Hand-over note, field weeding robot

I spent yesterday with a start-up that sells weed control to vegetable and beet growers. They want a solar-powered robot that drives itself over row crops, finds single weeds and sprays only those. They plan 30 a year, and the first ones have to be with growers next spring, so there is no season to spare for long-lead tooling. They can live with a build cost of about €18,000 each.

What it has to do:
- Treat 2.0 m per pass at a mean 0.4 m/s, with up to two weeds per square metre.
- Keep each dose on a spot no wider than 50 mm. It carries two products, 15 litres of each.
- Whatever places the dose must carry another 0.4 kg, because they want to try other tools.
- Pass over crop up to 250 mm high. Rows are 350 to 700 mm apart, and the wheels must run between them at tracks from 2.0 to 2.25 m.
- Work a 12-hour summer day without charging, on a mean draw of 190 W. Their service kit is 24 V, so the robot should be too.
- Cope with soft soil and slopes to 5 %, with dust, rain and its own spray (IP54).

If the power fails it must stay put on the slope, yet people must be able to push it off the field by hand. Someone walking behind it must be able to stop it.

Growers move it on a flat trailer: 2.55 m legal width, 2.5 m of bed, and no more than 1.6 m high to get into their sheds. They ask for 130 kg empty, to spare the soil and the people loading it.

They have no workshop in the field. Anything that fails should come off with hand tools and go back to them in a box.

**Design reasoning**

**Two metres wide, 1.6 weeds a second**

At 0.4 m/s and 2.0 m the robot crosses 0.8 m² a second, so it meets up to 1.6 weeds a second. That rate decides how I place the dose.

A fixed boom needs a nozzle every 50 mm: 40 across the width, 80 valves for two products. That works against the €18,000. A cross slide needs few valves, but its rails and belts would run in dust and spray. I choose delta arms. Their motors stay on the frame, and only light arms, rods and a platform with two valves move.

One arm is not enough. I estimate 0.9 s a move, so one arm treats 1.1 weeds a second and two treat 2.2. One arm of this size also can't span the width. With its platform 1,000 mm to one side and 250 mm above the soil, the far shoulder is √(1,110² + 865²) = 1,407 mm away, and the limb is 450 + 855 = 1,305 mm long. Two arms 1,000 mm apart each cover half. I turn the left one half round and set it 200 mm further forward, so that the inner arms pass each other.

With the platform 500 mm straight to the side and 250 mm up, the steepest upper arm stands 73° below level, and the rubber buffers stop it at 80°. For torque I let one shoulder carry everything. Platform, payload and six rods are about 1.05 kg at 0.45 m, or 4.6 N·m, and the arm itself adds 0.8. The 25:1 gear motor gives 7 N·m continuously and 20 at peak. The peak bends the 50 × 15 × 1.5 aluminium tube to a nominal 23 MPa at its screw holes, or about 60 at their edges, against a fatigue strength near 70. Each shaft runs in two sealed 6002 bearings, so the gearbox sees only torque.

The rods are carbon tube with sintered nylon cups, which springs hold on steel balls. In a collision a cup should cam off at an estimated 60 to 90 N, which is still to be tested.

**Sun, and what stands on the roof**

Twelve hours at 190 W take 2,280 Wh. A 25.6 V, 24 Ah battery holds 614 Wh, so the panels must deliver 1,666 Wh. Two 190 W panels need 4.4 hours of full sun for that; one would need 8.8. The two panels therefore set the roof, 2,200 × 1,700 mm.

The camera wants height to see the full width, but its head tops out near 2,360 mm, so the mast folds back. A friction hinge, reckoned at 8 N·m against the level mast's 6, holds it while a stay is unpinned. The compass sits in the camera head too, a metre from the battery leads and their field.

**Legs that follow the rows**

Four driven wheels would scrub the soil in every turn and double the drives. I drive the two front wheels, steer by their difference in speed, and let two casters trail. The caster legs rake 7°, so a fork that swings half round lifts the tail by 2 × 145 × sin 7° = 35 mm and tends to centre itself.

The parts add up to about 156 kg, so with 30 litres on board the robot weighs about 1,820 N. The frame is rigid, and a caster can hang in the air. The other caster then carries up to 670 N (580/1,569 of the weight, with its centre taken under the roof's middle, though the full tanks bring it further forward) and the drive wheel diagonal to it nearly half the weight, taken as 910 N. I add half of that sideways on a drive wheel and a quarter on a free caster.

Soft soil (10 %) and a 5 % slope need 0.15 × 1,820 × 0.325 / 2 = 44 N·m per wheel. With a 150:1 gear the motor would give only 37. I take 200:1, which gives 49, and 15 rpm on a 650 mm tyre is 0.51 m/s. The outer of the two 6205 bearings sees about 5.5 kN in the worst case, against a static rating near 7.8.

Each drive leg is a 50 × 70 × 3 aluminium tube. At its lower bracket bolt the moment is 455 N × 0.842 m + 910 N × 0.118 m = 490 N·m, or 47 MPa, against a yield near 240. The fatigue of the weld at its foot has yet to be worked out. Each leg's folded sheet bracket hangs from two slotted rails 210 mm apart, and with four screws slack it slides to suit the rows. A peak wheel pull of 330 N at 1.2 m below the roof is 396 N·m, which ends in the side rails. They get 4.5 mm walls where the other rails have 1.8, which brings the stress to about 59 MPa. At the 2.0 m track the thin cross rails get more: 1,886 N at 0.27 m from the side rails is 509 N·m, or 125 MPa, against a yield near 170. With the sideways load added they may need 4.5 mm too, a sum that must be done before release. The caster brackets have longer top plates, which hold their legs 70 mm further out from the same screws. That adds 670 N × 70 mm = 47 N·m to the two rails they hang from, or 12 MPa even if one rail took it all.

The motor lies in a turned barrel at the leg's foot. A chain from a motor higher up would leave more room over the crop, but it would run in soil. I take the barrel and pay for it with 650 mm tyres, which lift it over the crop.

Spring brakes hold 0.5 × 200 = 100 N·m per wheel without power. To push the robot, you pull a ball-lock pin from each hub, and the wheel then turns freely on dry bushes.

**Thirty a year**

Cost and the spring date rule out moulds and dies for most pieces. The frame is sawn section; brackets, trays and box are laser-cut and folded sheet; shafts and bearing housings are turned. Cups, platforms and the camera head are sintered nylon. The arm housings, 536 mm across their flanges, are vacuum-formed ASA over a simple form, since an injection mould would never pay at 60 a year. The two tanks are rotationally moulded polyethylene, the one place where I accept a mould, because a welded tank has long seams that can leak product.

**Lines and order of work**

Each tank feeds its own pump and accumulator, then a 2 bar regulator and one valve on either arm. A hose or valve cable is tied along an upper arm and a rod, with a free bow at the platform. Wheel leads run inside the leg to three coded sockets near its top, so a whole leg comes off without cutting a cable. The control box hangs under the front rails, with its lid facing down, and split entries close round the finished cables.

The frame is bolted first, with its slot nuts already in the grooves. Box, trays, tanks and legs follow. Shoulders are built and tried on the bench, then screwed to their base plate, so one can be swapped as a unit. Duct and mast come next, and the panels last.

**Against the note**

- Working width: met for reach. Each arm must reach 500 mm aside. A limit of 35° on the sideways rod swing would stop it at 490 mm, and leave out 10 mm at each edge and 20 mm in the middle. I set the controller's limit to 36°, which gives 855 × sin 36° = 503 mm; the buffers allow 47°. The controller's guard against the two arms touching has to be tried at that swing.
- Speed: met, 0.51 m/s top. Weed rate: to be tested, 2.2 a second estimated. The 50 mm spot: to be tested.
- Two products, 15 litres each: met, with about 15.7 litres of room in each tank. Payload of 0.4 kg: met for holding torque; moves at full speed to be tested.
- Crop of 250 mm: to be tested beside the wheels. The barrel reaches 243 mm inward from the wheel's middle. In 350 mm rows it passes over the outer row; at 500 mm it misses the row's middle by only 7 mm. On a 470 mm tyre its breather would hang to 185 mm above the soil. The 650 mm tyre lifts it to 325 − 50 = 275 mm; whether the other 25 mm cover the tyre's squash and sinking has to be tried on soft soil. Under the roof the nozzle tips hang 38 mm below the platform's middle, so over the tallest crop it must work at 300 mm, not 250.
- Track of 2.0 to 2.25 m: met by the drive wheels, 2,336 mm at the widest, with over 200 mm of free rail inward on each side. Met by the casters too, 2,250 mm at the widest. With top plates as short as the drive legs' they would reach only 2,110 mm, and at 2.25 m run 70 mm inside the drive wheels' tracks.
- Slope and soft soil: to be tested, as 49 N·m against 44 leaves only a tenth over an assumed soil resistance, and the 200:1 gear's own torque rating has to be checked, for those 49 and for the 107 N·m peak. Standing without power: met, with 100 N·m of brake on each wheel against about 15. Pushing by hand: met, though soft soil and the slope together take about 270 N, which is work for two. With both pins out nothing brakes it, so wheel chocks must be added.
- 24 V: met. Mean draw and the 12-hour day: to be tested; a dull day will end sooner.
- IP54: to be tested.
- Stop from behind: met, the button stands 65 mm from the roof's rear edge.
- Trailer: met, 2,450 mm wide at the widest track, about 2,190 long with the casters trailing, and about 1,430 high with the mast folded.
- Mass: missed, about 156 kg against 130. The heavy side rails and the brackets are part of that, and I keep them for stiff legs. The 650 mm wheels are part of it too, and the crop needs them. The 26 kg must come off elsewhere; a weight sum has to show where, starting with the two panels at 9 kg each.
- Field service: met for legs, shoulders and rods, which come off with hand tools. For a shoulder, the arm's housing and base plate have to come down first. Pumps, valves and electronics unscrew too; the camera head is bonded, and goes back with its mast.
- First robots next spring: not shown; the tank mould's lead time has to be quoted first.
- Cost: not costed; the parts list must be priced against the €18,000. Stock section, folded sheet, formed housings and four valves instead of 80 serve it.

The model below still has the full 156 kg. I won't release it until that is put right.

design.py (build123d, millimetres) builds the pieces and their assembly, and ends with product, the parts list, where each made piece names the folder of its shop programs. Its other words: bodies: what moves as one, the first standing still; joins: how the copies of a body hold; joints: a tree, each at 0 in the pose drawn; stops: copies that meet at the end of a range; loops: pins that close a linkage; couples: gears, screws, belts and cables; rolls: how it runs on the floor; springs: their two ends; cables: drawn only; order: each copy with the way it comes from, and how far; show: about six seconds of the product at work; along: threaded on before the wire is fixed; carries: the load of its use; yearly: how many are made in a year; spec: the ratings, loads, sizes and flows of such a product; drives: what moves each axis; tools: tool points with their payload. Part 1 of 5:

FILE: design.py
"""Solar field weeding robot: a roof on four legs, a camera mast, and two delta arms that spray single weeds.

+x is the robot's right, +y forward (the drive wheels lead), z up; the origin lies on the ground under the roof's middle.
"""
import math
from collections import defaultdict
from contextlib import contextmanager

from build123d import *


UP = (Align.CENTER, Align.CENTER, Align.MIN)
DOWN = (Align.CENTER, Align.CENTER, Align.MAX)
SIDES = {"left": -1, "right": 1}
CLEAR = {3: 3.4, 4: 4.5, 5: 5.5, 6: 6.6, 8: 9, 10: 11}  # ISO 273 medium clearance holes
PITCH = {3: 0.5, 4: 0.7, 5: 0.8, 6: 1, 8: 1.25, 10: 1.5}  # ISO 261 coarse threads
SUNK_HEADS, SUNK_BELOW = {5: 11.2, 6: 13.4}, 0.2  # ISO 10642 heads, and how far they lie under a face that bears on another
KEY_DEPTHS = {4: (4, 2.5, 1.8), 5: (5, 3, 2.3), 6: (6, 3.5, 2.8)}  # DIN 6885 by width: height, depth in shaft, in hub

# ---- Roof frame: one black 40 x 40 profile with a groove 8 above and below
ROOF_W, ROOF_L = 2200, 1700
FRAME_Z = 1205  # underside
RAIL, RAIL_R, RAIL_WALL, RAIL_CORE = 40, 3, 1.8, 6.8
SIDE_WALL = 4.5  # the side rails carry the legs' moments, and are the heavy section of the same profile
GROOVE_MOUTH, GROOVE_W, GROOVE_LIP, GROOVE_SIDE, GROOVE_FLOOR, GROOVE_DEEP = 8.2, 14.4, 4.5, 9, 9, 12.2
RAIL_WEB = 6  # half width of the core, on which the joint screws bear
RAIL_TAP, RAIL_ACCESS = 24, 14
RAIL_CAP = 4
RAIL_SLEEVE = (12, 1.5, RAIL / 2 - RAIL_WEB)  # diameter, wall, length
FRAME_TOP = FRAME_Z + RAIL
SIDE_X = (ROOF_W - RAIL) / 2
FRONT_Y = (ROOF_L - RAIL) / 2
REAR_Y = -FRONT_Y
RAIL_PAIR = 210  # between the two rails that a leg slides on
CASTER_RAIL_Y = REAR_Y + RAIL_PAIR
DRIVE_RAIL_Y = 520
TRAY_RAIL_Y = DRIVE_RAIL_Y + RAIL_PAIR
CROSS_YS = (REAR_Y, CASTER_RAIL_Y, DRIVE_RAIL_Y, TRAY_RAIL_Y, FRONT_Y)
SIDE_L, CROSS_L = ROOF_L - 2 * RAIL_CAP, ROOF_W - 2 * RAIL
BEAM_L = DRIVE_RAIL_Y - CASTER_RAIL_Y - RAIL
ARM_X, BEAM_OFF = 500, 150  # each arm hangs from two beams
BEAM_XS = [s * ARM_X + t * BEAM_OFF for s in (-1, 1) for t in (-1, 1)]

# ---- Panels, and the duct in the gap between them
PANEL_L, PANEL_W, PANEL_H, PANEL_GAP = 1650, 990, 35, 130
PANEL_X = (PANEL_GAP + PANEL_W) / 2
PANEL_FLANGE, PANEL_LIP, PANEL_SKIN, LAMINATE_Z = 28, 11, 1.5, 30.5
JUNCTION, JUNCTION_Y = (110, 90, 20), 300
CLAMP_Y, CLAMP_W, CLAMP_REACH, CLAMP_FOOT = 540, 35, 25, 6
DUCT_W, DUCT_H, DUCT_WALL = 50, 20, 3
DUCT_TOP = FRAME_TOP + DUCT_H
STOP_Y, GNSS_Y, RADIO_Y = -785, -695, -560
STOP_HOLE, AERIAL_HOLE = 22.5, 12.5  # 22 mm control station cut-out of IEC 60947-5-1
DUCT_SPACER = (16, 3.5, DUCT_H - DUCT_WALL)  # diameter, wall, length

# ---- Green leg brackets. s runs inward and f forward from the fold's inside corner, h down from the top plate
CHEEK_X = 1075  # the legs as set here, at their widest track
CASTER_OUT = 70  # the casters' cheeks stand so much further out, for a track of 2250
BRACKET_T, BRACKET_R, BRACKET_H, TOP_PLATE_T = 4, 5, 385, 8
BRACKET_TOP = FRAME_Z - TOP_PLATE_T
WING_BEHIND_RAIL = 25
DRIVE_WING_Y, CASTER_WING_Y = DRIVE_RAIL_Y + WING_BEHIND_RAIL, REAR_Y + WING_BEHIND_RAIL
WINDOW_R = 6
WING = [(BRACKET_R, 0), (195, 0), (222, 100), (62, BRACKET_H), (BRACKET_R, BRACKET_H)]
WING_WINDOWS = [[(52, 15), (160, 15), (178, 82), (52, 82)], [(52, 106), (180, 106), (52, 334)]]
CHEEK = {"drive": [(BRACKET_R, 0), (235, 0), (118, BRACKET_H), (BRACKET_R, BRACKET_H)], "caster": [(BRACKET_R, 0), (178, 0), (92, BRACKET_H), (BRACKET_R, BRACKET_H)]}
CHEEK_WINDOW = {"drive": [(95, 20), (192, 20), (95, 320)], "caster": [(100, 20), (144, 20), (94, 235), (74, 235)]}
BRACE_STRUT = [(0, 250), (34, 250), (130, 0), (165, 0), (40, 325)]
BRACE = {"drive": [*BRACE_STRUT, (0, 325)], "caster": [*BRACE_STRUT, (22, 380), (0, 380)]}  # the caster's foot backs the cheek beside the leg's lower bolt
BRACE_F = 84
TOP_PLATE = [(-10, -45), (215, -45), (215, 20), (150, 205), (40, 245), (-10, 245)]  # (s, f)
TOP_PLATE_WINDOW = [(30, 20), (165, 20), (150, 68), (30, 68)]
TOP_PLATE_HOLES = [(45, -WING_BEHIND_RAIL), (185, -WING_BEHIND_RAIL), (30, RAIL_PAIR - WING_BEHIND_RAIL), (125, RAIL_PAIR - WING_BEHIND_RAIL)]
SLEEVE_D, SLEEVE_WALL = 16, 3.5  # crush sleeves round the legs' bolts
WIDE_WASHER = (8.4, 24, 2)  # ISO 7093 M8, under their heads and nuts

# ---- Drive legs. u runs outward along the axle from the leg's middle
TYRE_D, TYRE_W, LUG_H, LUGS = 650, 114, 14, 22  # 4.00-16, which lifts the barrel over the crop
RIM_D, RIM_W, RIM_FLANGE = 406, 76, 440
WHEEL_U = 118
LEG_W, LEG_D, LEG_WALL, LEG_R = 50, 70, 3, 5
DRIVE_X, DRIVE_Y, AXLE_Z = CHEEK_X - LEG_W / 2, DRIVE_WING_Y + LEG_D / 2, TYRE_D / 2
LEG_TOP = BRACKET_TOP - AXLE_Z  # above the axle
LEG_BOTTOM = 24
LEG_BOLT_HS = (180, 355)  # through the wing
LEG_CHEEK_F, LEG_CHEEK_HS = 18, (60, 330)  # through the cheek, which takes the wheel's pull in its own plane
BUNG_T, BUNG_TIGHT = 8, 0.3
LEG_SOCKETS, SOCKET_Y, SOCKET_HOLE = {"motor": 85, "encoder": 55, "brake": 25}, 15, 16.5  # M12 sockets of IEC 61076-2 in the inner wall, down from the top
LEG_DRAIN, LEG_DRAIN_Z = 6, 38  # at the saddle's lowest corners, well under the barrel's cable hole
BARREL_D, BARREL_BORE, BARREL_IN, BARREL_OUT = 88, 70, -112, 40
BARREL_PCD, BARREL_TAP, BARREL_CABLE_HOLE, BARREL_SEAT, BARREL_SEAT_U = 79, 14, 25, 68.5, 14
BREATHER_U = -90  # under the encoder
CAP_T, CAP_SPIGOT, CAP_GROOVE = 8, 9, (66.8, 3, 2.65)  # groove for an O-ring 66 x 2: floor, start, width
GEAR_FLANGE_T, GEAR_PILOT = 8, 68  # the pilot has play in the barrel, which welding pulls out of round
HOUSING_U = BARREL_OUT + GEAR_FLANGE_T
HOUSING_FLANGE_T, HOUSING_D, HOUSING_END = 10, 64, 112
WHEEL_BEARING, WHEEL_SEAL = (25, 52, 15), (30, 47, 7)  # 6205 and DIN 3760
PILOT_H = 4
INNER_BEARING_U, OUTER_BEARING_U = HOUSING_U + PILOT_H + 0.2, 89
SEAT_END = OUTER_BEARING_U + WHEEL_BEARING[2]
HUB_U, HUB_D, HUB_T, HUB_PILOT, HUB_END, HUB_PCD = 114, 125, 15, 58, 168, 100  # four M10 on PCD 100
HUB_PILOT_END, HUB_NOSE, HUB_BORE_MIDDLE, HUB_BUSH = 135, 49.5, 25.4, (25, 28, 12)
DRIVE_PIN, DRIVE_PIN_GRIP, DRIVE_PIN_HOLE, DRIVE_PIN_U = 10, 50, 10.1, 149  # across hub and axle; with it pulled the wheel runs free
SHIM, CIRCLIP_T, CIRCLIP_GROOVE, CIRCLIP_SLOT = (25, 35, 1), 1.2, 23.9, 1.3  # DIN 988 and DIN 471
CIRCLIP_U = HUB_END + SHIM[2] + 0.2
STUB_D, STUB_U, AXLE_COLLAR, AXLE_END = 20, 20, 30, 173
AXLE_KEY = (6, 25, 35, STUB_D)  # width, length, middle, shaft
WHEEL_GEAR_D, WHEEL_GEAR_L, WHEEL_RATIO = 60, 70, 200
MOTOR_D, MOTOR_L, ROTOR_D, BRAKE_D, BRAKE_L, ENCODER_L = 60, 36, 36, 46, 25, 11
MOTOR_U = HOUSING_U - WHEEL_GEAR_L
MOTOR_END_U = MOTOR_U - MOTOR_L - BRAKE_L - ENCODER_L

# ---- Casters: the leg rakes back, so that the fork centres itself
CASTER_D, CASTER_W, CASTER_RIM, CASTER_RIM_W, CASTER_HUB, CASTER_BORE = 400, 100, 202, 62, 90, 20  # 4.00-8
RAKE, TRAIL, FORK_DROP = 7, 145, 230
POST, POST_WALL, POST_R, POST_START, POST_END = 40, 2, 4, 14, 780
POST_X, POST_FOOT_Y = CHEEK_X + CASTER_OUT - POST / 2, -817
POST_FOOT_Z = CASTER_D / 2 + FORK_DROP * math.cos(math.radians(RAKE)) - TRAIL * math.sin(math.radians(RAKE))
POST_BOLTS = (440, 758)  # along the leg from its foot: where the bracket's struts meet, and close under its top plate
FOOT_BEARING, FOOT_BEARING_Z, SWIVEL_BEARING = (25, 47, 12), -3, (20, 32, 7)  # 6005 below, behind a lip seal, and 6804 above
SWIVEL_FOOT, SWIVEL_BOSS, SWIVEL_TOP, SWIVEL_D, SWIVEL_BORE, SWIVEL_SCREW_Z = -11, 54, 126, 48, 25, 95
SWIVEL_FLATS = POST - 2 * POST_WALL - 0.3  # the cartridge's shank is square, and bears beside the leg's corners
CROWN, CROWN_WALL, CROWN_L, CROWN_Z = 40, 3, 114, -37
STEM_NECK, STEM_SHANK, STEM_TAPER_END, STEM_TAP = 25, 22, 75, 20
STEM_FOOT, STEM_TOP = CROWN_Z - CROWN / 2 - 4, SWIVEL_TOP + 0.2  # the washer is clamped to the stem, and leaves the bearings their end play
BLADE_T, BLADE_END_R = 4, 19
CASTER_SPACER = (25, 20.2, (CROWN_L - CASTER_HUB - 0.5) / 2)  # outside, bore, length

# ---- Delta arms. The left one is turned half round and set forward, so that the inner arms pass each other
ARM_Y = {"left": 65, "right": -135}
ARM_FIRST = {"left": 270, "right": 90}  # bearing of the first of the three shoulders
PLATFORM_AT = {"left": (-192, 145, 205), "right": (765, 155, 295)}
SHOULDER_Z, SHOULDER_R, UPPER_L, ROD_L, PAIR, PLATFORM_R = 1115, 180, 450, 855, 96, 55
SHOULDER_UP, SHOULDER_DOWN = -10, 80  # degrees below level, between buffers; within them the controller keeps the arms off the soil, the legs and each other
BASE_D, BASE_T = 536, 8
BASE_Z = FRAME_Z - BASE_T
BASE_HOLES = [(s * BEAM_OFF, t * 178) for s in (-1, 1) for t in (-1, 1)]
BASE_WINDOW = (135, 226, 27)  # inner radius, outer radius, half angle
BASE_EYE = 70
BOWL_R, BOWL_DRAFT, BOWL_H, BOWL_CROWN, BOWL_FILLET, BOWL_LIP_R, BOWL_T = 247, 3, 137, 10, 30, 4, 2.6
BOWL_SLOT_W, BOWL_SLOT_R, BOWL_SLOT_CORNER, BOWL_SCREW_R, BOWL_DRAIN = 60, 135, 12, 260, 8
BOWL_SCREW_ANGLES = [a + b for a in (0, 120, 240) for b in (-14, 14, 60)]
BLOCK_W, BLOCK_T, BLOCK_GAP, BLOCK_GAP_R, BLOCK_BRIDGE, BLOCK_R = 64, 52, 26, 8.5, 18, 6
BLOCK_TOP = BASE_Z - SHOULDER_Z
BLOCK_SCREW_X, BLOCK_DOWEL_Y, DOWEL_DEEP, DOWEL_SLIP, GEAR_SCREW = 22, 19, 10, 5.1, 25
SHOULDER_BEARING = (15, 32, 9)  # 6002
BUFFER_Z, BUFFER_D, BUFFER_PIN, BUFFER_L = 30, 14, 8, 26
PIN_TIGHT = 0.02  # holes for pressed pins are reamed under size
ARM_GEAR_D, ARM_GEAR_L, ARM_GEAR_FLANGE, ARM_RATIO = 52, 44, 6, 25
ARM_BRAKE_D, ARM_BRAKE_L = 48, 14
COVER_WALL = 1.5  # of the sealed cover over brake and encoder
SHAFT_STUB, SHAFT_STUB_END, SHAFT_TAIL, SHAFT_TAIL_END = 12, 48, 6, -33
SHAFT_KEYS = [(5, 20, 0, SHOULDER_BEARING[0]), (4, 20, 36, SHAFT_STUB)]
UPPER_W, UPPER_H, UPPER_WALL, UPPER_START, UPPER_PAST = 50, 15, 1.5, 50, 10
UPPER_SCREW_XS = (60, 84)
HUB_R, HUB_W, HUB_BOSS, HORN_R, TONGUE_START, TONGUE_END, HUB_FILLET = 20, 24, 19, 37, 45, 94, 6.5
TONGUE_W, TONGUE_H = UPPER_W - 2 * UPPER_WALL - 0.4, UPPER_H - 2 * UPPER_WALL - 0.3
HUB_BORE = SHOULDER_BEARING[0] + 0.03  # slides over the ground bearing seats
BALL_D, STUD_L, STUD_THREAD = 10, 13, 10
BAR_D, BAR_L, BAR_TAP = 10, PAIR - 2 * STUD_L, 12
GLUE_GAP, PLUG_HOLE = 0.2, BAR_D + 0.2  # a side, on sintered faces; drilled to size
ROD_D, ROD_BORE = 10, 8
CUP_D, CUP_NECK, CUP_L, CUP_SPIGOT, CUP_LIP, SPRING_Z = 18, 13, 44, 22, -2, 36  # the lip stops short of the ball's equator, so that an overload cams the cup off
FINGER, FINGER_ROOT, FINGER_BARB, FINGER_SLIT = (1.3, 9.5, 3), -6, 0.25, 0.8  # two springy fingers keep a cup on its ball until its spring is hooked, and give at about 1 N
EYE_Y, EYE_D, EYE_T, EYE_H = 8, 2, 3, 5  # the eye that the spring hooks into
SPRING_D, SPRING_WIRE, SPRING_COILS, SPRING_FREE, SPRING_L = 8, 1, 42, 60, PAIR - 2 * EYE_Y + EYE_D
PLATFORM_T, PLATFORM_LOBE, PLATFORM_REACH, NOZZLE_X = 16, 48, 63, 14
POD_R, POD_H, POD_WALL, POD_SCREW_Y = 46, 52, 2, 36
LINE_D, ARM_TIES, ROD_TIES = 4, (230, 340), (130, ROD_L - 165)  # hoses and valve cables, and where they are tied on
LINE_ON_ARM, LINE_ON_ROD = (UPPER_W + LINE_D) / 2 + 0.1, (ROD_D + LINE_D) / 2 + 0.1

# ---- Tanks along the front edge: (y, z) corners of their section
TANK_SECTION = [(785, 1190), (750, 1040), (850, 1040), (905, 1095), (905, 1190)]
TANK_L, TANK_R, TANK_WALL, TANK_BELLY, TANK_RAMP = 880, 12, 4, 3, 7
FILLER_Y, FILLER_D, FILLER_H, FILLER_BORE, FILLER_HOLE, FILLER_PITCH = 926, 115, 32, 100, 106, 6  # a wide neck ahead of the front rail
NOSE_R, NOSE_H, NOSE_FALL, NOSE_FLARE, NOSE_ROOT = 72, 75, 35, 30, 880  # the shoulder that carries it, which falls and widens toward the tank
OUTLET_Y, OUTLET_HOLE, OUTLET_H, G14 = 800, 20, 12, (13.157, 1.337)  # G1/4 of ISO 228: diameter, pitch
LEVEL_X, LEVEL_UP, LEVEL_H = 80, 34, 16  # the low-level sensor in the tank's back
STRAP_W, STRAP_T, STRAP_R = 30, 3, 4

# ---- Control box and trays under the two drive rails
BOX_W, BOX_L, BOX_H, BOX_T, LID_H = 380, 264, 101.5, 2, 24
BOX_Y = 620
BOX_SCREWS = [(s * 168, y - BOX_Y) for s in (-1, 1) for y in (DRIVE_RAIL_Y, TRAY_RAIL_Y)]
GASKET_FREE, GASKET_T, GASKET_W, LID_GAP = 8, 5.5, 12, 4  # as cut, as squeezed, wide
PILLARS = [(s * 172, t * 86) for s in (-1, 1) for t in (-1, 1)]  # the lid is screwed down onto them, which sets the gasket's squeeze
ENTRY_W, ENTRY_H, ENTRY_T, ENTRY_Z, ENTRY_CUT, ENTRY_SCREW = 124, 36, 6, 58, (96, 26), 56
ENTRY_XS, ENTRY_ZS = (-36, -18, 0, 18, 36), (-6, 6)
SWITCH_X, SWITCH_DOWN, SWITCH_BLOCK = 12, 60, (48, 40, 55)  # the main switch in the front wall, reached between the tanks
CHASSIS_W, CHASSIS_L, CHASSIS_T = 366, 250, 5
CHASSIS_Z = FRAME_Z - BOX_T - CHASSIS_T
PILLAR_L = BOX_H + GASKET_T - BOX_T - CHASSIS_T
STANDOFF_D = 4.2  # self-clinching standoff M3
EAR, EAR_T = 10, 4  # fixing ears of the cased units
# Cased units: length over the ears, width, height
UNITS = {"Vision computer": (140, 92, 38), "Solar charger": (112, 88, 38), "RTK receiver": (72, 44, 24), "Motor driver": (90, 54, 24), "Shoulder driver": (90, 54, 24), "Fuse block": (100, 44, 32), "Contactor": (70, 36, 38)}
CHASSIS_UNITS = [("Vision computer", -88, 68, 0), ("RTK receiver", 12, 48, 90), ("Solar charger", 98, 68, 0), ("Motor driver", -153, -35, 90), ("Motor driver", 153, -35, 90), ("Fuse block", 56, -42, 90), ("Contactor", 102, -42, 90)]
BOARD_W, BOARD_L, BOARD_T, BOARD_AT, BOARD_LIFT = 140, 96, 1.6, (-48, -38), 10
# Its keyed plugs, by their middles
BOARD_PLUGS = {"left pump": (-52, 40), "right pump": (-35, 40), "left brake": (-18, 40), "left valves": (0, 40), "right valves": (19, 40), "right brake": (37, 40), "contactor": (53, 40),
               "left CAN": (-50, -40), "computer CAN": (-32, -40), "right CAN": (-16, -40), "left level": (-3, -40), "right level": (10, -40), "stop": (27, -40), "supply": (48, -40)}
BOARD_HOLES = [(s * (BOARD_W / 2 - 5), t * (BOARD_L / 2 - 5)) for s in (-1, 1) for t in (-1, 1)]
DRIVER_R = 88  # the three drivers inside each arm housing
TRAY_W, TRAY_SPAN, TRAY_H, TRAY_T, TRAY_FLANGE = 250, 164, 100, 2, 40
TRAY_Y, TRAY_SCREW_X, TRAY_FLOOR = DRIVE_RAIL_Y + RAIL_PAIR / 2, 105, FRAME_Z - TRAY_H + TRAY_T
TRAY_HOLES = [(s * 65, t * 45) for s in (-1, 1) for t in (-1, 1)]
BATTERY = (300, 150, 94)

# ---- Mast
MAST_Y, HINGE_Z, MAST_LEAN, HINGE_BACK = 790, 1290, 5, 36  # the hinge lies behind the mast's axis, in the rear toe of its foot
HINGE_Y = MAST_Y - HINGE_BACK
MAST_D, MAST_WALL, MAST_HEEL, HEAD_Z, MAST_IN_HEAD = 25, 2, 70, 902, 32  # the tube begins well above the hinge, which leaves the cable a free bow
FOOT_T, FOOT_BACK, FOOT_CHEEK_T, TOE_R, CABLE_HOLE = 5, 712, 4, 17, 16
FOOT_CHEEK = [(28, -TOE_R), (36, -20), (55, -20), (31, 178), (2, 178)]  # (y, z) from the mast's axis at the hinge's height; the front toe stands on the foot plate
FOOT_WINDOW = [(-31, 26), (-12, 26), (-9, 100)]
HINGE_BLOCK, HINGE_HOLE, HINGE_SCREW_Y, HINGE_TAP = (20, 32, 35), 10.1, 9.5, 13
FRICTION_WASHER, HINGE_WASHER, DISC_SPRING = (10.5, 30, 2.5), (10.5, 20, 2), (10.2, 20, 1.1, 1.21)  # the spring is pressed from 1.55 high, to 1520 N
COLLAR, COLLAR_H, COLLAR_BORE, COLLAR_Z = 35, 30, MAST_D + 0.2, 300
MAST_HOLE, PIVOT_HOLE = 6.1, 6.3  # drilled and laser-cut, for M6
STAY_T, STAY_W, STAY_FOOT_Y, STAY_FOOT_Z = 6, 18, 528, 1322
WASHER_T, WAVE_WASHER_T, WAVE_WASHER_GAP = 1.6, 0.5, 0.7
STAY_X = -COLLAR / 2 - WASHER_T - STAY_T  # outer face
LUG_T, LUG_R, LUG_W = 4, 5, 38
REST_Y, REST_H, REST_R, REST_STUD = -90, 30, 10, 18  # close under the folded head
# Camera hood: height, back, front, half width
HEAD_ROWS = [(0, -25, 108, 39), (20, -26, 119, 43), (50, -27, 120, 45), (88, -25, 112, 44), (126, -16, 96, 37), (154, 1, 76, 26), (167, 16, 58, 15), (172, 28, 45, 6)]
HEAD_WALL, HEAD_FLOOR_T, SOCKET_D, HEAD_BOLT_Z = 2.5, 3.5, 31, 20
NECK_D, NECK_H, HEAD_RIM = 33, 22, 4  # the green collar on the mast, and the rim that stands up inside the hood
HEAD_SCREWS = [(-33, 38), (33, 38)]
CAMERA_AT, CAMERA_TILT, CAMERA_BARREL, CAMERA_BORE, CAMERA_SEAT, CAMERA_FLARE = (0, 60, 13), 28, 44, 29, 40, 15
WINDOW_D, WINDOW_T = 34, 2
COMPASS_AT, COMPASS_CASE, COMPASS_SPAN, COMPASS_POST, COMPASS_EAR_T = (0, 88, 30), (20, 20, 8), 30, 8, 3  # in the head, a metre from the main leads
COMPASS_NEST, COMPASS_NEST_H, COMPASS_PLAY = 12, 2, 0.4  # on each post, a recess that locates an ear


def sin(degrees):
    return math.sin(math.radians(degrees))


def cos(degrees):
    return math.cos(math.radians(degrees))


def polar(radius, degrees):
    return radius * cos(degrees), radius * sin(degrees)


def place(origin, z=(0, 0, 1), x=None):
    """A frame at origin with its z axis (and x axis) along the given directions."""
    return Plane(origin, z_dir=z, x_dir=x).location


def point(frame, x=0, y=0, z=0):
    return (frame * Pos(x, y, z)).position


def way(frame, x=0, y=0, z=0):
    return (point(frame, x, y, z) - frame.position).normalized()


MAST = Pos(0, MAST_Y, HINGE_Z) * Rot(X=-MAST_LEAN)
STAY_TOP = point(MAST, STAY_X, 0, COLLAR_Z)
STAY_FOOT = Vector(STAY_X, STAY_FOOT_Y, STAY_FOOT_Z)
STAY_L = (STAY_TOP - STAY_FOOT).length
# The caster leg's bolts in its bracket, as (f, h)
POST_HOLES = [(POST_FOOT_Y + a * sin(RAKE) - CASTER_WING_Y, BRACKET_TOP - POST_FOOT_Z - a * cos(RAKE)) for a in POST_BOLTS]


# ================================================================ Sketches that several pieces use
def outline(corners, radius=0, plane=Plane.XY):
    """A polygon, with all its corners rounded if a radius is given."""
    with BuildSketch(plane) as sketch:
        Polygon(*corners, align=None)
        if radius:
            fillet(sketch.vertices(), radius)
    return sketch.sketch


def half_section(corners):
    """(radius, z) corners of a turned piece, to be revolved about z."""
    return outline(corners, plane=Plane.XZ)


def tube_section(w, h, wall, radius, plane=Plane.XY):
    with BuildSketch(plane) as sketch:
        if radius:
            RectangleRounded(w, h, radius)
            RectangleRounded(w - 2 * wall, h - 2 * wall, radius - wall, mode=Mode.SUBTRACT)
        else:
            Rectangle(w, h)
            Rectangle(w - 2 * wall, h - 2 * wall, mode=Mode.SUBTRACT)
    return sketch.sketch


def strip_runs(path, thickness):
    """For a bent strip whose middle follows (y, z, inside radius) corners: each corner's turn in degrees and the length that its bend takes off either leg."""
    ways = [(Vector(*b[:2]) - Vector(*a[:2])).normalized() for a, b in zip(path, path[1:])]
    turns = [math.degrees(math.atan2(a.cross(b).Z, a.dot(b))) for a, b in zip(ways, ways[1:])]
    return ways, turns, [(corner[2] + thickness / 2) * math.tan(math.radians(abs(turn) / 2)) for corner, turn in zip(path[1:], turns)]


def strip_section(path, thickness, plane):
    """The edge view of that bent strip."""
    ways, turns, backs = strip_runs(path, thickness)
    with BuildSketch(plane) as sketch:
        with BuildLine():
            ends = []
            for side in (-thickness / 2, thickness / 2):
                beside = [Vector(-w.Y, w.X) * side for w in ways]
                at = first = Vector(*path[0][:2]) + beside[0]
                for k, back in enumerate(backs):
                    corner = Vector(*path[k + 1][:2])
                    start = corner - ways[k] * back + beside[k]
                    Line(at, start)
                    at = corner + ways[k + 1] * back + beside[k + 1]
                    TangentArc(start, at, tangent=ways[k])
                ends.append((first, Vector(*path[-1][:2]) + beside[-1]))
                Line(at, ends[-1][1])
            for a, b in zip(*ends):
                Line(a, b)
        make_face()
    return sketch.sketch


def keyway_sketch(width, length, middle, shaft):
    """A closed keyway on the +x side of a shaft along z, on the plane of its floor."""
    with BuildSketch(Plane((shaft / 2 - KEY_DEPTHS[width][1], 0, middle), x_dir=(0, 0, 1), z_dir=(1, 0, 0))) as sketch:
        SlotOverall(length, width)
    return sketch.sketch


def keyed_bore(bore, width, plane=Plane.XY):
    """A bore with its keyway toward the sketch's +x."""
    with BuildSketch(plane) as sketch:
        Circle(bore / 2)
        Rectangle(bore / 2 + KEY_DEPTHS[width][2], width, align=(Align.MIN, Align.CENTER))
    return sketch.sketch


def circles(d, centres, plane=Plane.XY):
    with BuildSketch(plane) as sketch:
        with Locations(*centres):
            Circle(d / 2)
    return sketch.sketch


def ring(count, pcd, start=0):
    return [polar(pcd / 2, start + 360 * k / count) for k in range(count)]


def turned_by(points, degrees):
    return [(x * cos(degrees) - y * sin(degrees), x * sin(degrees) + y * cos(degrees)) for x, y in points]


def three_times(points, start=0):
    return [p for k in range(3) for p in turned_by(points, start + 120 * k)]


def blind_hole(d, depth):
    """Down from z = 0, ending in the drill's point."""
    with BuildPart() as room:
        revolve(half_section([(0, 0), (d / 2, 0), (d / 2, -depth), (0, -depth - 0.3 * d)]), Axis.Z)
    return room.part


def make_tube(d, wall, length):
    with BuildPart() as tube:
        Cylinder(d / 2, length, align=UP)
        Hole(d / 2 - wall)
    return tube.part


# ================================================================ Roof frame
def rail_groove():
    """The upper groove as (y, z) corners."""
    top = RAIL / 2
    side = [(GROOVE_MOUTH / 2, top), (GROOVE_MOUTH / 2, top - GROOVE_LIP), (GROOVE_W / 2, top - GROOVE_LIP), (GROOVE_W / 2, top - GROOVE_SIDE), (GROOVE_FLOOR / 2, top - GROOVE_DEEP)]
    return side + [(-y, z) for y, z in reversed(side)]


def rail_chambers(wall):
    far, near = RAIL / 2 - wall, GROOVE_W / 2 + wall
    upper = [(RAIL_WEB, RAIL_ACCESS / 2), (near, RAIL / 2 - GROOVE_SIDE - 0.6), (near, far), (far - 1, far), (far, far - 1)]
    chamber = upper + [(y, -z) for y, z in reversed(upper)]
    return [chamber, [(-y, z) for y, z in chamber]]


def make_rail(length, joints=(), tapped=True, wall=RAIL_WALL):
    """Along x. joints: where another rail butts against one side, on a sleeve and a screw that is sunk from the other."""
    with BuildPart() as rail:
        with BuildSketch(Plane.YZ):
            RectangleRounded(RAIL, RAIL, RAIL_R)
            for room in (rail_groove(), turned_by(rail_groove(), 180), *rail_chambers(wall)):
                Polygon(*room, align=None, mode=Mode.SUBTRACT)
            Circle(RAIL_CORE / 2, mode=Mode.SUBTRACT)
        extrude(amount=length / 2, both=True)
        if tapped:
            with Locations(*[place((s * length / 2, 0, 0), (s, 0, 0)) for s in (-1, 1)]):
                Cylinder(4, RAIL_TAP, align=DOWN, mode=Mode.SUBTRACT)
        if joints:
            with Locations(*[place((x, s * RAIL / 2, 0), (0, s, 0)) for x in joints for s in (-1, 1)]):
                CounterBoreHole(CLEAR[8] / 2, RAIL_ACCESS / 2, wall + 1, RAIL / 2)
    return rail.part


def make_side_rail():
    """Both sides take the same piece, one of them turned over."""
    return make_rail(SIDE_L, CROSS_YS, tapped=False, wall=SIDE_WALL)


def make_cross_rail():
    return make_rail(CROSS_L, BEAM_XS)


def make_plain_rail():
    return make_rail(CROSS_L)


def make_beam():
    return make_rail(BEAM_L)


def make_rail_sleeve():
    return make_tube(*RAIL_SLEEVE)


DUCT_HOLES = [*[(y, CLEAR[8]) for y in CROSS_YS], (STOP_Y, STOP_HOLE), (GNSS_Y, AERIAL_HOLE), (RADIO_Y, AERIAL_HOLE), (REST_Y, CLEAR[6]), (MAST_Y, CABLE_HOLE)]


def make_duct():
    """A channel, back up, along y: it carries the mast, the aerials and the stop button, and hides their cables."""
    with BuildPart() as duct:
        Box(DUCT_W, ROOF_L, DUCT_H, align=DOWN)
        with Locations((0, 0, -DUCT_WALL)):
            Box(DUCT_W - 2 * DUCT_WALL, ROOF_L, DUCT_H, align=DOWN, mode=Mode.SUBTRACT)
        for y, d in DUCT_HOLES:
            with Locations((0, y, 0)):
                Hole(d / 2, DUCT_WALL)
    return duct.part


def make_duct_spacer():
    return make_tube(*DUCT_SPACER)


# ================================================================ Leg brackets
def wing_holes(kind):
    return [(LEG_W / 2, h) for h in LEG_BOLT_HS] if kind == "drive" else []


def cheek_holes(kind):
    return POST_HOLES if kind == "caster" else [(LEG_CHEEK_F, h) for h in LEG_CHEEK_HS]


def make_bracket(kind, side):
    """One fold: the wing stands across the robot behind the leg, the cheek along it outside the leg. Drawn for the right side."""
    wing = Plane((0, 0, 0), x_dir=(-1, 0, 0), z_dir=(0, -1, 0))
    cheek = Plane((0, 0, 0), x_dir=(0, 1, 0), z_dir=(-1, 0, 0))
    with BuildPart() as bracket:
        with BuildSketch(wing):
            Polygon(*WING, align=None)
            for window in WING_WINDOWS:
                add(outline(window, WINDOW_R), mode=Mode.SUBTRACT)
            for hole in wing_holes(kind):
                add(circles(CLEAR[8], [hole]), mode=Mode.SUBTRACT)
        extrude(amount=BRACKET_T)
        with BuildSketch(cheek):
            Polygon(*CHEEK[kind], align=None)
            add(outline(CHEEK_WINDOW[kind], WINDOW_R), mode=Mode.SUBTRACT)
            for hole in cheek_holes(kind):
                add(circles(CLEAR[8], [hole]), mode=Mode.SUBTRACT)
        extrude(amount=-BRACKET_T)
        with BuildSketch():  # the fold
            with Locations((-BRACKET_R, BRACKET_R)):
                Circle(BRACKET_R + BRACKET_T)
                Circle(BRACKET_R, mode=Mode.SUBTRACT)
                Rectangle(20, 20, align=(Align.MIN, Align.MAX), mode=Mode.INTERSECT)
        extrude(amount=-BRACKET_H)
        if side < 0:
            mirror(about=Plane.YZ, mode=Mode.REPLACE)
    return bracket.part


def make_top_plate(kind):
    """Both kinds take the same four places on the rails; the caster's reaches further out from them."""
    further = CASTER_OUT if kind == "caster" else 0
    shape, window, holes = [[(s + further * (s > 0), f) for s, f in spots] for spots in (TOP_PLATE, TOP_PLATE_WINDOW, TOP_PLATE_HOLES)]
    with BuildPart() as plate:
        with BuildSketch():
            add(outline(shape, WINDOW_R))
            add(outline(window, WINDOW_R), mode=Mode.SUBTRACT)
            add(circles(CLEAR[8], holes), mode=Mode.SUBTRACT)
        extrude(amount=TOP_PLATE_T)
    return plate.part


def make_brace(kind):
    with BuildPart() as brace:
        extrude(outline(BRACE[kind]), BRACKET_T)
    return brace.part


def make_leg_sleeve():
    return make_tube(SLEEVE_D, SLEEVE_WALL, LEG_D - LEG_WALL)


def make_cheek_sleeve():
    return make_tube(SLEEVE_D, SLEEVE_WALL, LEG_W - LEG_WALL)


def make_post_sleeve():
    return make_tube(SLEEVE_D, SLEEVE_WALL, POST - POST_WALL)


# ================================================================ Drive leg
def leg_bolts(side):
    """Where each bolt's sleeve goes into the leg, the way out of that wall, and the leg's size that way."""
    return ([((0, LEG_D / 2, LEG_TOP - h), Vector(0, 1, 0), LEG_D) for h in LEG_BOLT_HS]
            + [((-side * LEG_W / 2, LEG_CHEEK_F - LEG_D / 2, LEG_TOP - h), Vector(-side, 0, 0), LEG_W) for h in LEG_CHEEK_HS])


def leg_socket(side, kind):
    """On the inside of the leg's inner wall, z toward the plug."""
    return place((side * (LEG_WALL - LEG_W / 2), SOCKET_Y, LEG_TOP - LEG_SOCKETS[kind]), (-side, 0, 0), (0, 0, 1))


def make_drive_leg(side):
    """Upright, with its origin on the axle; the foot is saddled to the barrel. Drawn for the right side."""
    with BuildPart() as leg:
        extrude(tube_section(LEG_W, LEG_D, LEG_WALL, LEG_R, Plane.XY.offset(LEG_BOTTOM)), LEG_TOP - LEG_BOTTOM)
        Cylinder(BARREL_D / 2, LEG_W + 2, rotation=(0, 90, 0), mode=Mode.SUBTRACT)
        for at, out, size in leg_bolts(1):
            with Locations(place(at, out)):
                CounterBoreHole(CLEAR[8] / 2, SLEEVE_D / 2 + 0.25, LEG_WALL + 1, size)
        with Locations(*[leg_socket(1, kind) for kind in LEG_SOCKETS]):
            Cylinder(SOCKET_HOLE / 2, LEG_WALL, align=UP, mode=Mode.SUBTRACT)
        extrude(circles(LEG_DRAIN, [(0, LEG_DRAIN_Z)], Plane.XZ), LEG_D, both=True, mode=Mode.SUBTRACT)
        if side < 0:
            mirror(about=Plane.YZ, mode=Mode.REPLACE)
    return leg.part


def bung_sketch():
    with BuildSketch() as sketch:
        RectangleRounded(LEG_W - 2 * LEG_WALL + BUNG_TIGHT, LEG_D - 2 * LEG_WALL + BUNG_TIGHT, LEG_R - LEG_WALL)
    return sketch.sketch


def make_leg_bung():
    """Shuts the leg's top against rain."""
    with BuildPart() as bung:
        extrude(bung_sketch(), BUNG_T)
    return bung.part


BARREL_OUTSIDE = [(BARREL_D / 2 - 0.5, BARREL_IN), (BARREL_D / 2, BARREL_IN + 0.5), (BARREL_D / 2, BARREL_OUT - 0.5), (BARREL_D / 2 - 0.5, BARREL_OUT)]
BARREL_INSIDE = [(BARREL_BORE / 2 + 0.7, BARREL_IN), (BARREL_BORE / 2, BARREL_IN + 2), (BARREL_BORE / 2, BARREL_SEAT_U - 1), (BARREL_SEAT / 2, BARREL_SEAT_U),
                 (BARREL_SEAT / 2, BARREL_OUT - 0.5), (BARREL_SEAT / 2 + 0.5, BARREL_OUT)]
FLANGE_HOLES, CAP_HOLES = ring(6, BARREL_PCD), ring(3, BARREL_PCD, 90)


def make_barrel():
    """Along z, which is u; +y is up."""
    with BuildPart() as barrel:
        revolve(half_section(BARREL_OUTSIDE + BARREL_INSIDE[::-1]), Axis.Z)
        extrude(circles(5, FLANGE_HOLES, Plane.XY.offset(BARREL_OUT)), -BARREL_TAP, mode=Mode.SUBTRACT)
        extrude(circles(5, CAP_HOLES, Plane.XY.offset(BARREL_IN)), BARREL_TAP, mode=Mode.SUBTRACT)
        with Locations(place((0, BARREL_D / 2, 0), (0, 1, 0))):
            Hole(BARREL_CABLE_HOLE / 2, BARREL_D / 4)
        with Locations(place((0, -BARREL_D / 2, BREATHER_U), (0, -1, 0))):
            Hole(4, BARREL_D / 4)
    return barrel.part


CAP_SPIGOT_R = BARREL_BORE / 2 - 0.05
CAP_OUTSIDE = [(BARREL_D / 2 - 1, -CAP_T), (BARREL_D / 2, 1 - CAP_T), (BARREL_D / 2, 0), (CAP_SPIGOT_R, 0), (CAP_SPIGOT_R, CAP_SPIGOT - 0.6), (CAP_SPIGOT_R - 0.6, CAP_SPIGOT)]


def make_barrel_cap():
    floor, start, width = CAP_GROOVE
    with BuildPart() as cap:
        revolve(half_section([(0, -CAP_T), *CAP_OUTSIDE, (0, CAP_SPIGOT)]), Axis.Z)
        revolve(half_section([(floor / 2, start), (BARREL_D / 2, start), (BARREL_D / 2, start + width), (floor / 2, start + width)]), Axis.Z, mode=Mode.SUBTRACT)
        extrude(circles(CLEAR[5], CAP_HOLES), -CAP_T, mode=Mode.SUBTRACT)
    return cap.part


HOUSING_OUTSIDE = [(BARREL_D / 2 - 0.5, HOUSING_U), (BARREL_D / 2, HOUSING_U + 0.5), (BARREL_D / 2, HOUSING_U + HOUSING_FLANGE_T), (HOUSING_D / 2 + 1, HOUSING_U + HOUSING_FLANGE_T),
                   (HOUSING_D / 2, HOUSING_U + HOUSING_FLANGE_T + 1), (HOUSING_D / 2, HOUSING_END - 1), (HOUSING_D / 2 - 1, HOUSING_END)]
HOUSING_INSIDE = [(WHEEL_BEARING[1] / 2 + 0.5, HOUSING_U), (WHEEL_BEARING[1] / 2, HOUSING_U + 0.5), (WHEEL_BEARING[1] / 2, SEAT_END), (WHEEL_SEAL[1] / 2, SEAT_END),
                  (WHEEL_SEAL[1] / 2, HOUSING_END - 0.8), (WHEEL_SEAL[1] / 2 + 0.4, HOUSING_END)]


def make_bearing_housing():
    """Both bearings lie in one bore, between its shoulder and the gearbox's pilot."""
    with BuildPart() as housing:
        revolve(half_section(HOUSING_OUTSIDE + HOUSING_INSIDE[::-1]), Axis.Z)
        extrude(circles(CLEAR[5], FLANGE_HOLES, Plane.XY.offset(HOUSING_U)), HOUSING_FLANGE_T, mode=Mode.SUBTRACT)
    return housing.part


AXLE_SEAT, AXLE_SLIP, STUB_R = WHEEL_BEARING[0] / 2 + 0.005, WHEEL_BEARING[0] / 2 - 0.015, STUB_D / 2 - 0.015
AXLE_OUTSIDE = [(STUB_R - 0.5, STUB_U), (STUB_R, STUB_U + 0.5), (STUB_R, INNER_BEARING_U - 1.5), (STUB_R + 1, INNER_BEARING_U - 0.5), (AXLE_SEAT - 0.5, INNER_BEARING_U - 0.5), (AXLE_SEAT, INNER_BEARING_U),
                (AXLE_SEAT, INNER_BEARING_U + WHEEL_BEARING[2]), (AXLE_COLLAR / 2, INNER_BEARING_U + WHEEL_BEARING[2]), (AXLE_COLLAR / 2, OUTER_BEARING_U), (AXLE_SEAT, OUTER_BEARING_U),
                (AXLE_SEAT, SEAT_END - 0.5), (AXLE_SLIP, SEAT_END), (AXLE_SLIP, AXLE_END - 0.5), (AXLE_SLIP - 0.5, AXLE_END)]


def make_wheel_axle():
    with BuildPart() as axle:
        revolve(half_section([(0, STUB_U), *AXLE_OUTSIDE, (0, AXLE_END)]), Axis.Z)
        with Locations((0, 0, CIRCLIP_U)):
            add(make_tube(AXLE_COLLAR, (AXLE_COLLAR - CIRCLIP_GROOVE) / 2, CIRCLIP_SLOT), mode=Mode.SUBTRACT)
        extrude(circles(DRIVE_PIN_HOLE, [(0, DRIVE_PIN_U)], Plane.XZ), AXLE_COLLAR, both=True, mode=Mode.SUBTRACT)
        extrude(keyway_sketch(*AXLE_KEY), 10, mode=Mode.SUBTRACT)
    return axle.part


def bush_profile(d, bore, length, edge=0.3):
    """Outside and inside of a plain turned ring with broken edges."""
    return ([(d / 2 - edge, 0), (d / 2, edge), (d / 2, length - edge), (d / 2 - edge, length)],
            [(bore / 2 + edge, 0), (bore / 2, edge), (bore / 2, length - edge), (bore / 2 + edge, length)])


SEAL_SLEEVE = (WHEEL_SEAL[0], WHEEL_BEARING[0], HUB_U - SEAT_END)


def make_bush(d, bore, length):
    outside, inside = bush_profile(d, bore, length)
    with BuildPart() as bush:
        revolve(half_section(outside + inside[::-1]), Axis.Z)
    return bush.part


def make_seal_sleeve():
    """The lip seal runs on it, and it sets the hub off the outer bearing."""
    return make_bush(*SEAL_SLEEVE)


HUB_OUTSIDE = [(HUB_D / 2 - 1, HUB_U), (HUB_D / 2, HUB_U + 1), (HUB_D / 2, HUB_U + HUB_T), (HUB_PILOT / 2 - 0.1, HUB_U + HUB_T), (HUB_PILOT / 2 - 0.1, HUB_PILOT_END),
               (HUB_NOSE / 2, HUB_PILOT_END + 4), (HUB_NOSE / 2, HUB_END - 1), (HUB_NOSE / 2 - 1, HUB_END)]
BUSH_R, BUSH_US = HUB_BUSH[1] / 2 - 0.01, (HUB_U, HUB_END - HUB_BUSH[2])
HUB_INSIDE = [(BUSH_R + 0.5, HUB_U), (BUSH_R, HUB_U + 0.5), (BUSH_R, HUB_U + HUB_BUSH[2]), (HUB_BORE_MIDDLE / 2, HUB_U + HUB_BUSH[2]),
              (HUB_BORE_MIDDLE / 2, BUSH_US[1]), (BUSH_R, BUSH_US[1]), (BUSH_R, HUB_END - 0.5), (BUSH_R + 0.5, HUB_END)]
WHEEL_BOLTS = ring(4, HUB_PCD, 45)


def make_wheel_hub():
    """It sits on two dry bushes, and the cross pin drives it."""
    with BuildPart() as hub:
        revolve(half_section(HUB_OUTSIDE + HUB_INSIDE[::-1]), Axis.Z)
        extrude(circles(DRIVE_PIN_HOLE, [(0, DRIVE_PIN_U)], Plane.XZ), HUB_NOSE, both=True, mode=Mode.SUBTRACT)
        extrude(circles(10, WHEEL_BOLTS, Plane.XY.offset(HUB_U)), HUB_T, mode=Mode.SUBTRACT)
    return hub.part


# ================================================================ Caster: all drawn from the leg's foot, z up the raked leg
def make_caster_leg():
    with BuildPart() as leg:
        extrude(tube_section(POST, POST, POST_WALL, POST_R, Plane.XY.offset(POST_START)), POST_END - POST_START)
        with Locations(*[place((POST / 2, 0, z), (1, 0, 0)) for z in POST_BOLTS]):
            CounterBoreHole(CLEAR[8] / 2, SLEEVE_D / 2 + 0.25, POST_WALL + 1, POST)
        with Locations(place((POST / 2, 0, SWIVEL_SCREW_Z), (1, 0, 0))):
            Hole(CLEAR[5] / 2, POST)
    return leg.part


FOOT_SEAT_R, SWIVEL_SEAT_R = FOOT_BEARING[1] / 2 - 0.01, SWIVEL_BEARING[1] / 2 - 0.01
SWIVEL_LOW, SWIVEL_HIGH = FOOT_BEARING_Z + FOOT_BEARING[2], SWIVEL_TOP - SWIVEL_BEARING[2]
SWIVEL_LEAD = (SWIVEL_D - SWIVEL_FLATS) / 2 + 0.6
SWIVEL_OUTSIDE = [(SWIVEL_BOSS / 2 - 0.5, SWIVEL_FOOT), (SWIVEL_BOSS / 2, SWIVEL_FOOT + 0.5), (SWIVEL_BOSS / 2, POST_START - 1), (SWIVEL_BOSS / 2 - 1, POST_START),
                  (SWIVEL_D / 2, POST_START), (SWIVEL_D / 2, SWIVEL_TOP - SWIVEL_LEAD), (SWIVEL_D / 2 - SWIVEL_LEAD, SWIVEL_TOP)]
SWIVEL_INSIDE = [(FOOT_SEAT_R + 0.5, SWIVEL_FOOT), (FOOT_SEAT_R, SWIVEL_FOOT + 0.5), (FOOT_SEAT_R, SWIVEL_LOW), (FOOT_SEAT_R - 3, SWIVEL_LOW), (FOOT_SEAT_R - 3, SWIVEL_LOW + 0.8), (SWIVEL_BORE / 2 + 2, SWIVEL_LOW + 0.8),
                 (SWIVEL_BORE / 2, SWIVEL_LOW + 3), (SWIVEL_BORE / 2, SWIVEL_HIGH - 1.5), (SWIVEL_SEAT_R - 2, SWIVEL_HIGH - 1.5), (SWIVEL_SEAT_R - 2, SWIVEL_HIGH), (SWIVEL_SEAT_R, SWIVEL_HIGH),
                 (SWIVEL_SEAT_R, SWIVEL_TOP - 0.3), (SWIVEL_SEAT_R + 0.3, SWIVEL_TOP)]


def make_swivel_housing():
    """A bearing cartridge in the foot of the leg."""
    with BuildPart() as housing:
        revolve(half_section(SWIVEL_OUTSIDE + SWIVEL_INSIDE[::-1]), Axis.Z)
        with BuildSketch(Plane.XY.offset(POST_START)):
            Rectangle(SWIVEL_BOSS, SWIVEL_BOSS)
            Rectangle(SWIVEL_FLATS, SWIVEL_FLATS, mode=Mode.SUBTRACT)
        extrude(amount=SWIVEL_TOP - POST_START, mode=Mode.SUBTRACT)
        with Locations(place((POST / 2, 0, SWIVEL_SCREW_Z), (1, 0, 0))):
            Hole(2.5, POST)
    return housing.part


STEM_R, STEM_SEAT_R, NECK_R, STEM_COLLAR_R = SWIVEL_BEARING[0] / 2 - 0.01, FOOT_BEARING[0] / 2 - 0.01, STEM_NECK / 2 - 0.05, WHEEL_SEAL[0] / 2
STEM_OUTSIDE = [(NECK_R - 1, STEM_FOOT), (NECK_R, STEM_FOOT + 1), (NECK_R, CROWN_Z + CROWN / 2), (STEM_COLLAR_R, CROWN_Z + CROWN / 2), (STEM_COLLAR_R, FOOT_BEARING_Z - 1), (STEM_COLLAR_R - 0.5, FOOT_BEARING_Z),
                (STEM_SEAT_R, FOOT_BEARING_Z), (STEM_SEAT_R, SWIVEL_LOW), (STEM_SEAT_R - 0.5, SWIVEL_LOW + 1.5), (STEM_SHANK / 2, STEM_TAPER_END),
                (STEM_SHANK / 2, SWIVEL_HIGH - 0.2), (STEM_R, SWIVEL_HIGH - 0.2), (STEM_R, STEM_TOP - 0.5), (STEM_R - 0.5, STEM_TOP)]


def make_caster_stem():
    """Its collar stands on the crown, carries the lower bearing and runs in the lip seal."""
    with BuildPart() as stem:
        revolve(half_section([(0, STEM_FOOT), *STEM_OUTSIDE, (0, STEM_TOP)]), Axis.Z)
        with Locations((0, 0, STEM_TOP)):
            Hole(4, STEM_TAP)
    return stem.part


def make_fork_crown():
    with BuildPart() as crown:
        extrude(tube_section(CROWN, CROWN, CROWN_WALL, POST_R, Plane.YZ), CROWN_L / 2, both=True)
        Hole(STEM_NECK / 2)
    return crown.part


def blade_sketch():
    """In the blade's plane: the crown's middle is the origin, +x forward."""
    with BuildSketch() as sketch:
        half = CROWN / 2 + 4
        axle = Vector(-TRAIL, -FORK_DROP - CROWN_Z)
        across = Vector(-axle.Y, axle.X).normalized() * BLADE_END_R
        with BuildLine():
            Polyline(axle - across, (-half, -2), (-half, half), (half, half), (half, -half + 8), axle + across)
            ThreePointArc(axle + across, axle + axle.normalized() * BLADE_END_R, axle - across)
        make_face()
        fillet(sketch.vertices().sort_by(Axis.Y)[2:], 6)
        add(circles(CLEAR[8], [axle]), mode=Mode.SUBTRACT)
        add(circles(5, [(0, -10)]), mode=Mode.SUBTRACT)  # vent and drain of the crown
    return sketch.sketch


def make_fork_blade():
    with BuildPart() as blade:
        extrude(blade_sketch(), BLADE_T)
    return blade.part


def pin_profile(d, length, edge=0.5):
    return [(d / 2 - edge, -length / 2), (d / 2, edge - length / 2), (d / 2, length / 2 - edge), (d / 2 - edge, length / 2)]


def make_tapped_pin(d, length, thread, depth):
    with BuildPart() as pin:
        revolve(half_section([(0, -length / 2), *pin_profile(d, length), (0, length / 2)]), Axis.Z)
        with Locations(*[place((0, 0, s * length / 2), (0, 0, s)) for s in (-1, 1)]):
            Cylinder(thread / 2, depth, align=DOWN, mode=Mode.SUBTRACT)
    return pin.part


CASTER_AXLE, CROSSBAR, PILLAR = (CASTER_BORE - 0.05, CROWN_L, 8, 16), (BAR_D, BAR_L, 6, BAR_TAP), (12, PILLAR_L, 5, 14)


def make_caster_axle():
    return make_tapped_pin(*CASTER_AXLE)


def make_caster_spacer():
    return make_bush(*CASTER_SPACER)


# ================================================================ Delta arm: base, shoulder, links, platform
BASE_BLOCK_HOLES = three_times([(SHOULDER_R + s * BLOCK_SCREW_X, 0) for s in (-1, 1)], 90)

BASE_DOWEL_HOLES = three_times([(SHOULDER_R, s * BLOCK_DOWEL_Y) for s in (-1, 1)], 90)
BASE_DRIVER_HOLES = three_times([(DRIVER_R, s * (UNITS["Shoulder driver"][0] - EAR) / 2) for s in (-1, 1)], 90)
BASE_BOWL_HOLES = [polar(BOWL_SCREW_R, 90 + a) for a in BOWL_SCREW_ANGLES]


def base_sketch():
    """The plate as the laser leaves it; the first shoulder lies toward +y."""
    inner, outer, half = BASE_WINDOW
    with BuildSketch() as sketch:
        Circle(BASE_D / 2)
        Circle(BASE_EYE / 2, mode=Mode.SUBTRACT)
        window = [polar(inner - 50, -8), polar(inner, -half - 10), polar(outer - 25, -half + 12), polar(outer, 0), polar(outer - 25, half - 12), polar(inner, half + 10), polar(inner - 50, 8)]
        for k in range(3):
            add(outline(turned_by(window, 30 + 120 * k), 10), mode=Mode.SUBTRACT)
        add(circles(CLEAR[8], BASE_HOLES), mode=Mode.SUBTRACT)
    return sketch.sketch


def make_arm_base():
    with BuildPart() as base:
        extrude(base_sketch(), BASE_T)
        for d, holes in ((DOWEL_SLIP, BASE_DOWEL_HOLES), (4, BASE_DRIVER_HOLES), (5, BASE_BOWL_HOLES)):
            extrude(circles(d, holes), BASE_T, mode=Mode.SUBTRACT)
        with Locations(*[(x, y, BASE_T) for x, y in BASE_BLOCK_HOLES]):
            CounterSinkHole(CLEAR[6] / 2, SUNK_HEADS[6] / 2 + SUNK_BELOW, counter_sink_angle=90)
    return base.part


def bowl_section(wall):
    """Half the section of all that lies inside the housing's skin, `wall` in from its outside. The flange lies against z = 0."""
    top, foot = BOWL_R - wall, BOWL_R - wall - (BOWL_H - BOWL_CROWN) * math.tan(math.radians(BOWL_DRAFT))
    with BuildSketch(Plane.XZ) as sketch:
        with BuildLine():
            Polyline((0, wall - BOWL_H), (0, 1), (BASE_D / 2, 1), (BASE_D / 2, wall - BOWL_T), (top, wall - BOWL_T), (foot, wall + BOWL_CROWN - BOWL_H))
            TangentArc((0, wall - BOWL_H), (foot, wall + BOWL_CROWN - BOWL_H), tangent=(1, 0))
        make_face()
        fillet(sketch.vertices().sort_by_distance((foot, wall + BOWL_CROWN - BOWL_H))[0], BOWL_FILLET - wall)
        fillet(sketch.vertices().sort_by_distance((top, wall - BOWL_T))[0], BOWL_LIP_R + wall)
    return sketch.sketch


def make_arm_housing():
    """A vacuum-formed bowl with a slot for each upper arm; the first lies toward +x."""
    with BuildPart() as bowl:
        revolve(bowl_section(0), Axis.Z)
        revolve(bowl_section(BOWL_T), Axis.Z, mode=Mode.SUBTRACT)
        with BuildSketch():
            with PolarLocations(BOWL_SLOT_R + BOWL_R / 2, 3):
                RectangleRounded(BOWL_R, BOWL_SLOT_W, BOWL_SLOT_CORNER)
            add(circles(CLEAR[6], [polar(BOWL_SCREW_R, a) for a in BOWL_SCREW_ANGLES]))
            Circle(BOWL_DRAIN / 2)
        extrude(amount=-BOWL_H, mode=Mode.SUBTRACT)
    return bowl.part


GEAR_HOLES = [(s * GEAR_SCREW, t * GEAR_SCREW) for s in (-1, 1) for t in (-1, 1)]
SENSOR_HOLES = [(s * GEAR_SCREW, 0) for s in (-1, 1)]
BLOCK_FACE = Plane.XZ.offset(-BLOCK_T / 2)  # the gearbox's side


def block_sketch():
    with BuildSketch(BLOCK_FACE) as side:
        with Locations((0, -BLOCK_W / 2)):
            Rectangle(BLOCK_W, BLOCK_TOP + BLOCK_W / 2, align=(Align.CENTER, Align.MIN))
        fillet(side.vertices().group_by(Axis.Y)[0], BLOCK_R)
        Circle(SHOULDER_BEARING[1] / 2, mode=Mode.SUBTRACT)
        add(circles(BUFFER_PIN - PIN_TIGHT, [(0, BUFFER_Z)]), mode=Mode.SUBTRACT)
    return side.sketch


def make_shoulder_block():
    """A clevis: x outward, y along the shaft toward the gearbox, z up. Both bearings sit in one through bore."""
    with BuildPart() as block:
        extrude(block_sketch(), BLOCK_T)
        chamfer(block.edges().filter_by(GeomType.CIRCLE).filter_by(lambda e: abs(e.radius - SHOULDER_BEARING[1] / 2) < 0.01), 0.5)
        with BuildSketch(Plane.YZ):
            with Locations((0, BLOCK_TOP - BLOCK_BRIDGE)):
                RectangleRounded(BLOCK_GAP, 2 * BLOCK_TOP, BLOCK_GAP_R, align=(Align.CENTER, Align.MAX))
        extrude(amount=BLOCK_W, both=True, mode=Mode.SUBTRACT)
        extrude(circles(5, GEAR_HOLES, BLOCK_FACE), (BLOCK_T - BLOCK_GAP) / 2, mode=Mode.SUBTRACT)
        extrude(circles(5, SENSOR_HOLES, Plane.XZ.offset(BLOCK_GAP / 2)), (BLOCK_T - BLOCK_GAP) / 2, mode=Mode.SUBTRACT)
        with Locations(*[(s * BLOCK_SCREW_X, 0, BLOCK_TOP) for s in (-1, 1)]):
            Hole(3, BLOCK_BRIDGE + 2)
        with Locations(*[(0, s * BLOCK_DOWEL_Y, BLOCK_TOP) for s in (-1, 1)]):
            add(blind_hole(5 - PIN_TIGHT, DOWEL_DEEP), mode=Mode.SUBTRACT)
    return block.part


SHAFT_R, SHAFT_HALF = SHOULDER_BEARING[0] / 2 + 0.005, BLOCK_GAP / 2 + SHOULDER_BEARING[2]
TAIL_R = SHAFT_TAIL / 2 - 0.025
SHAFT_OUTSIDE = [(TAIL_R - 0.4, SHAFT_TAIL_END), (TAIL_R, SHAFT_TAIL_END + 0.4), (TAIL_R, -SHAFT_HALF - 0.5), (SHAFT_R - 0.5, -SHAFT_HALF - 0.5), (SHAFT_R, -SHAFT_HALF), (SHAFT_R, SHAFT_HALF),
                 (SHAFT_R - 0.5, SHAFT_HALF + 0.5), (SHAFT_STUB / 2 - 0.015, SHAFT_HALF + 0.5), (SHAFT_STUB / 2 - 0.015, SHAFT_STUB_END - 0.5), (SHAFT_STUB / 2 - 0.515, SHAFT_STUB_END)]


def make_shoulder_shaft():
    """Along z: the encoder's tail, the seats of bearings and hub, and the stub in the gearbox."""
    with BuildPart() as shaft:
        revolve(half_section([(0, SHAFT_TAIL_END), *SHAFT_OUTSIDE, (0, SHAFT_STUB_END)]), Axis.Z)
        for key in SHAFT_KEYS:
            extrude(keyway_sketch(*key), 10, mode=Mode.SUBTRACT)
    return shaft.part
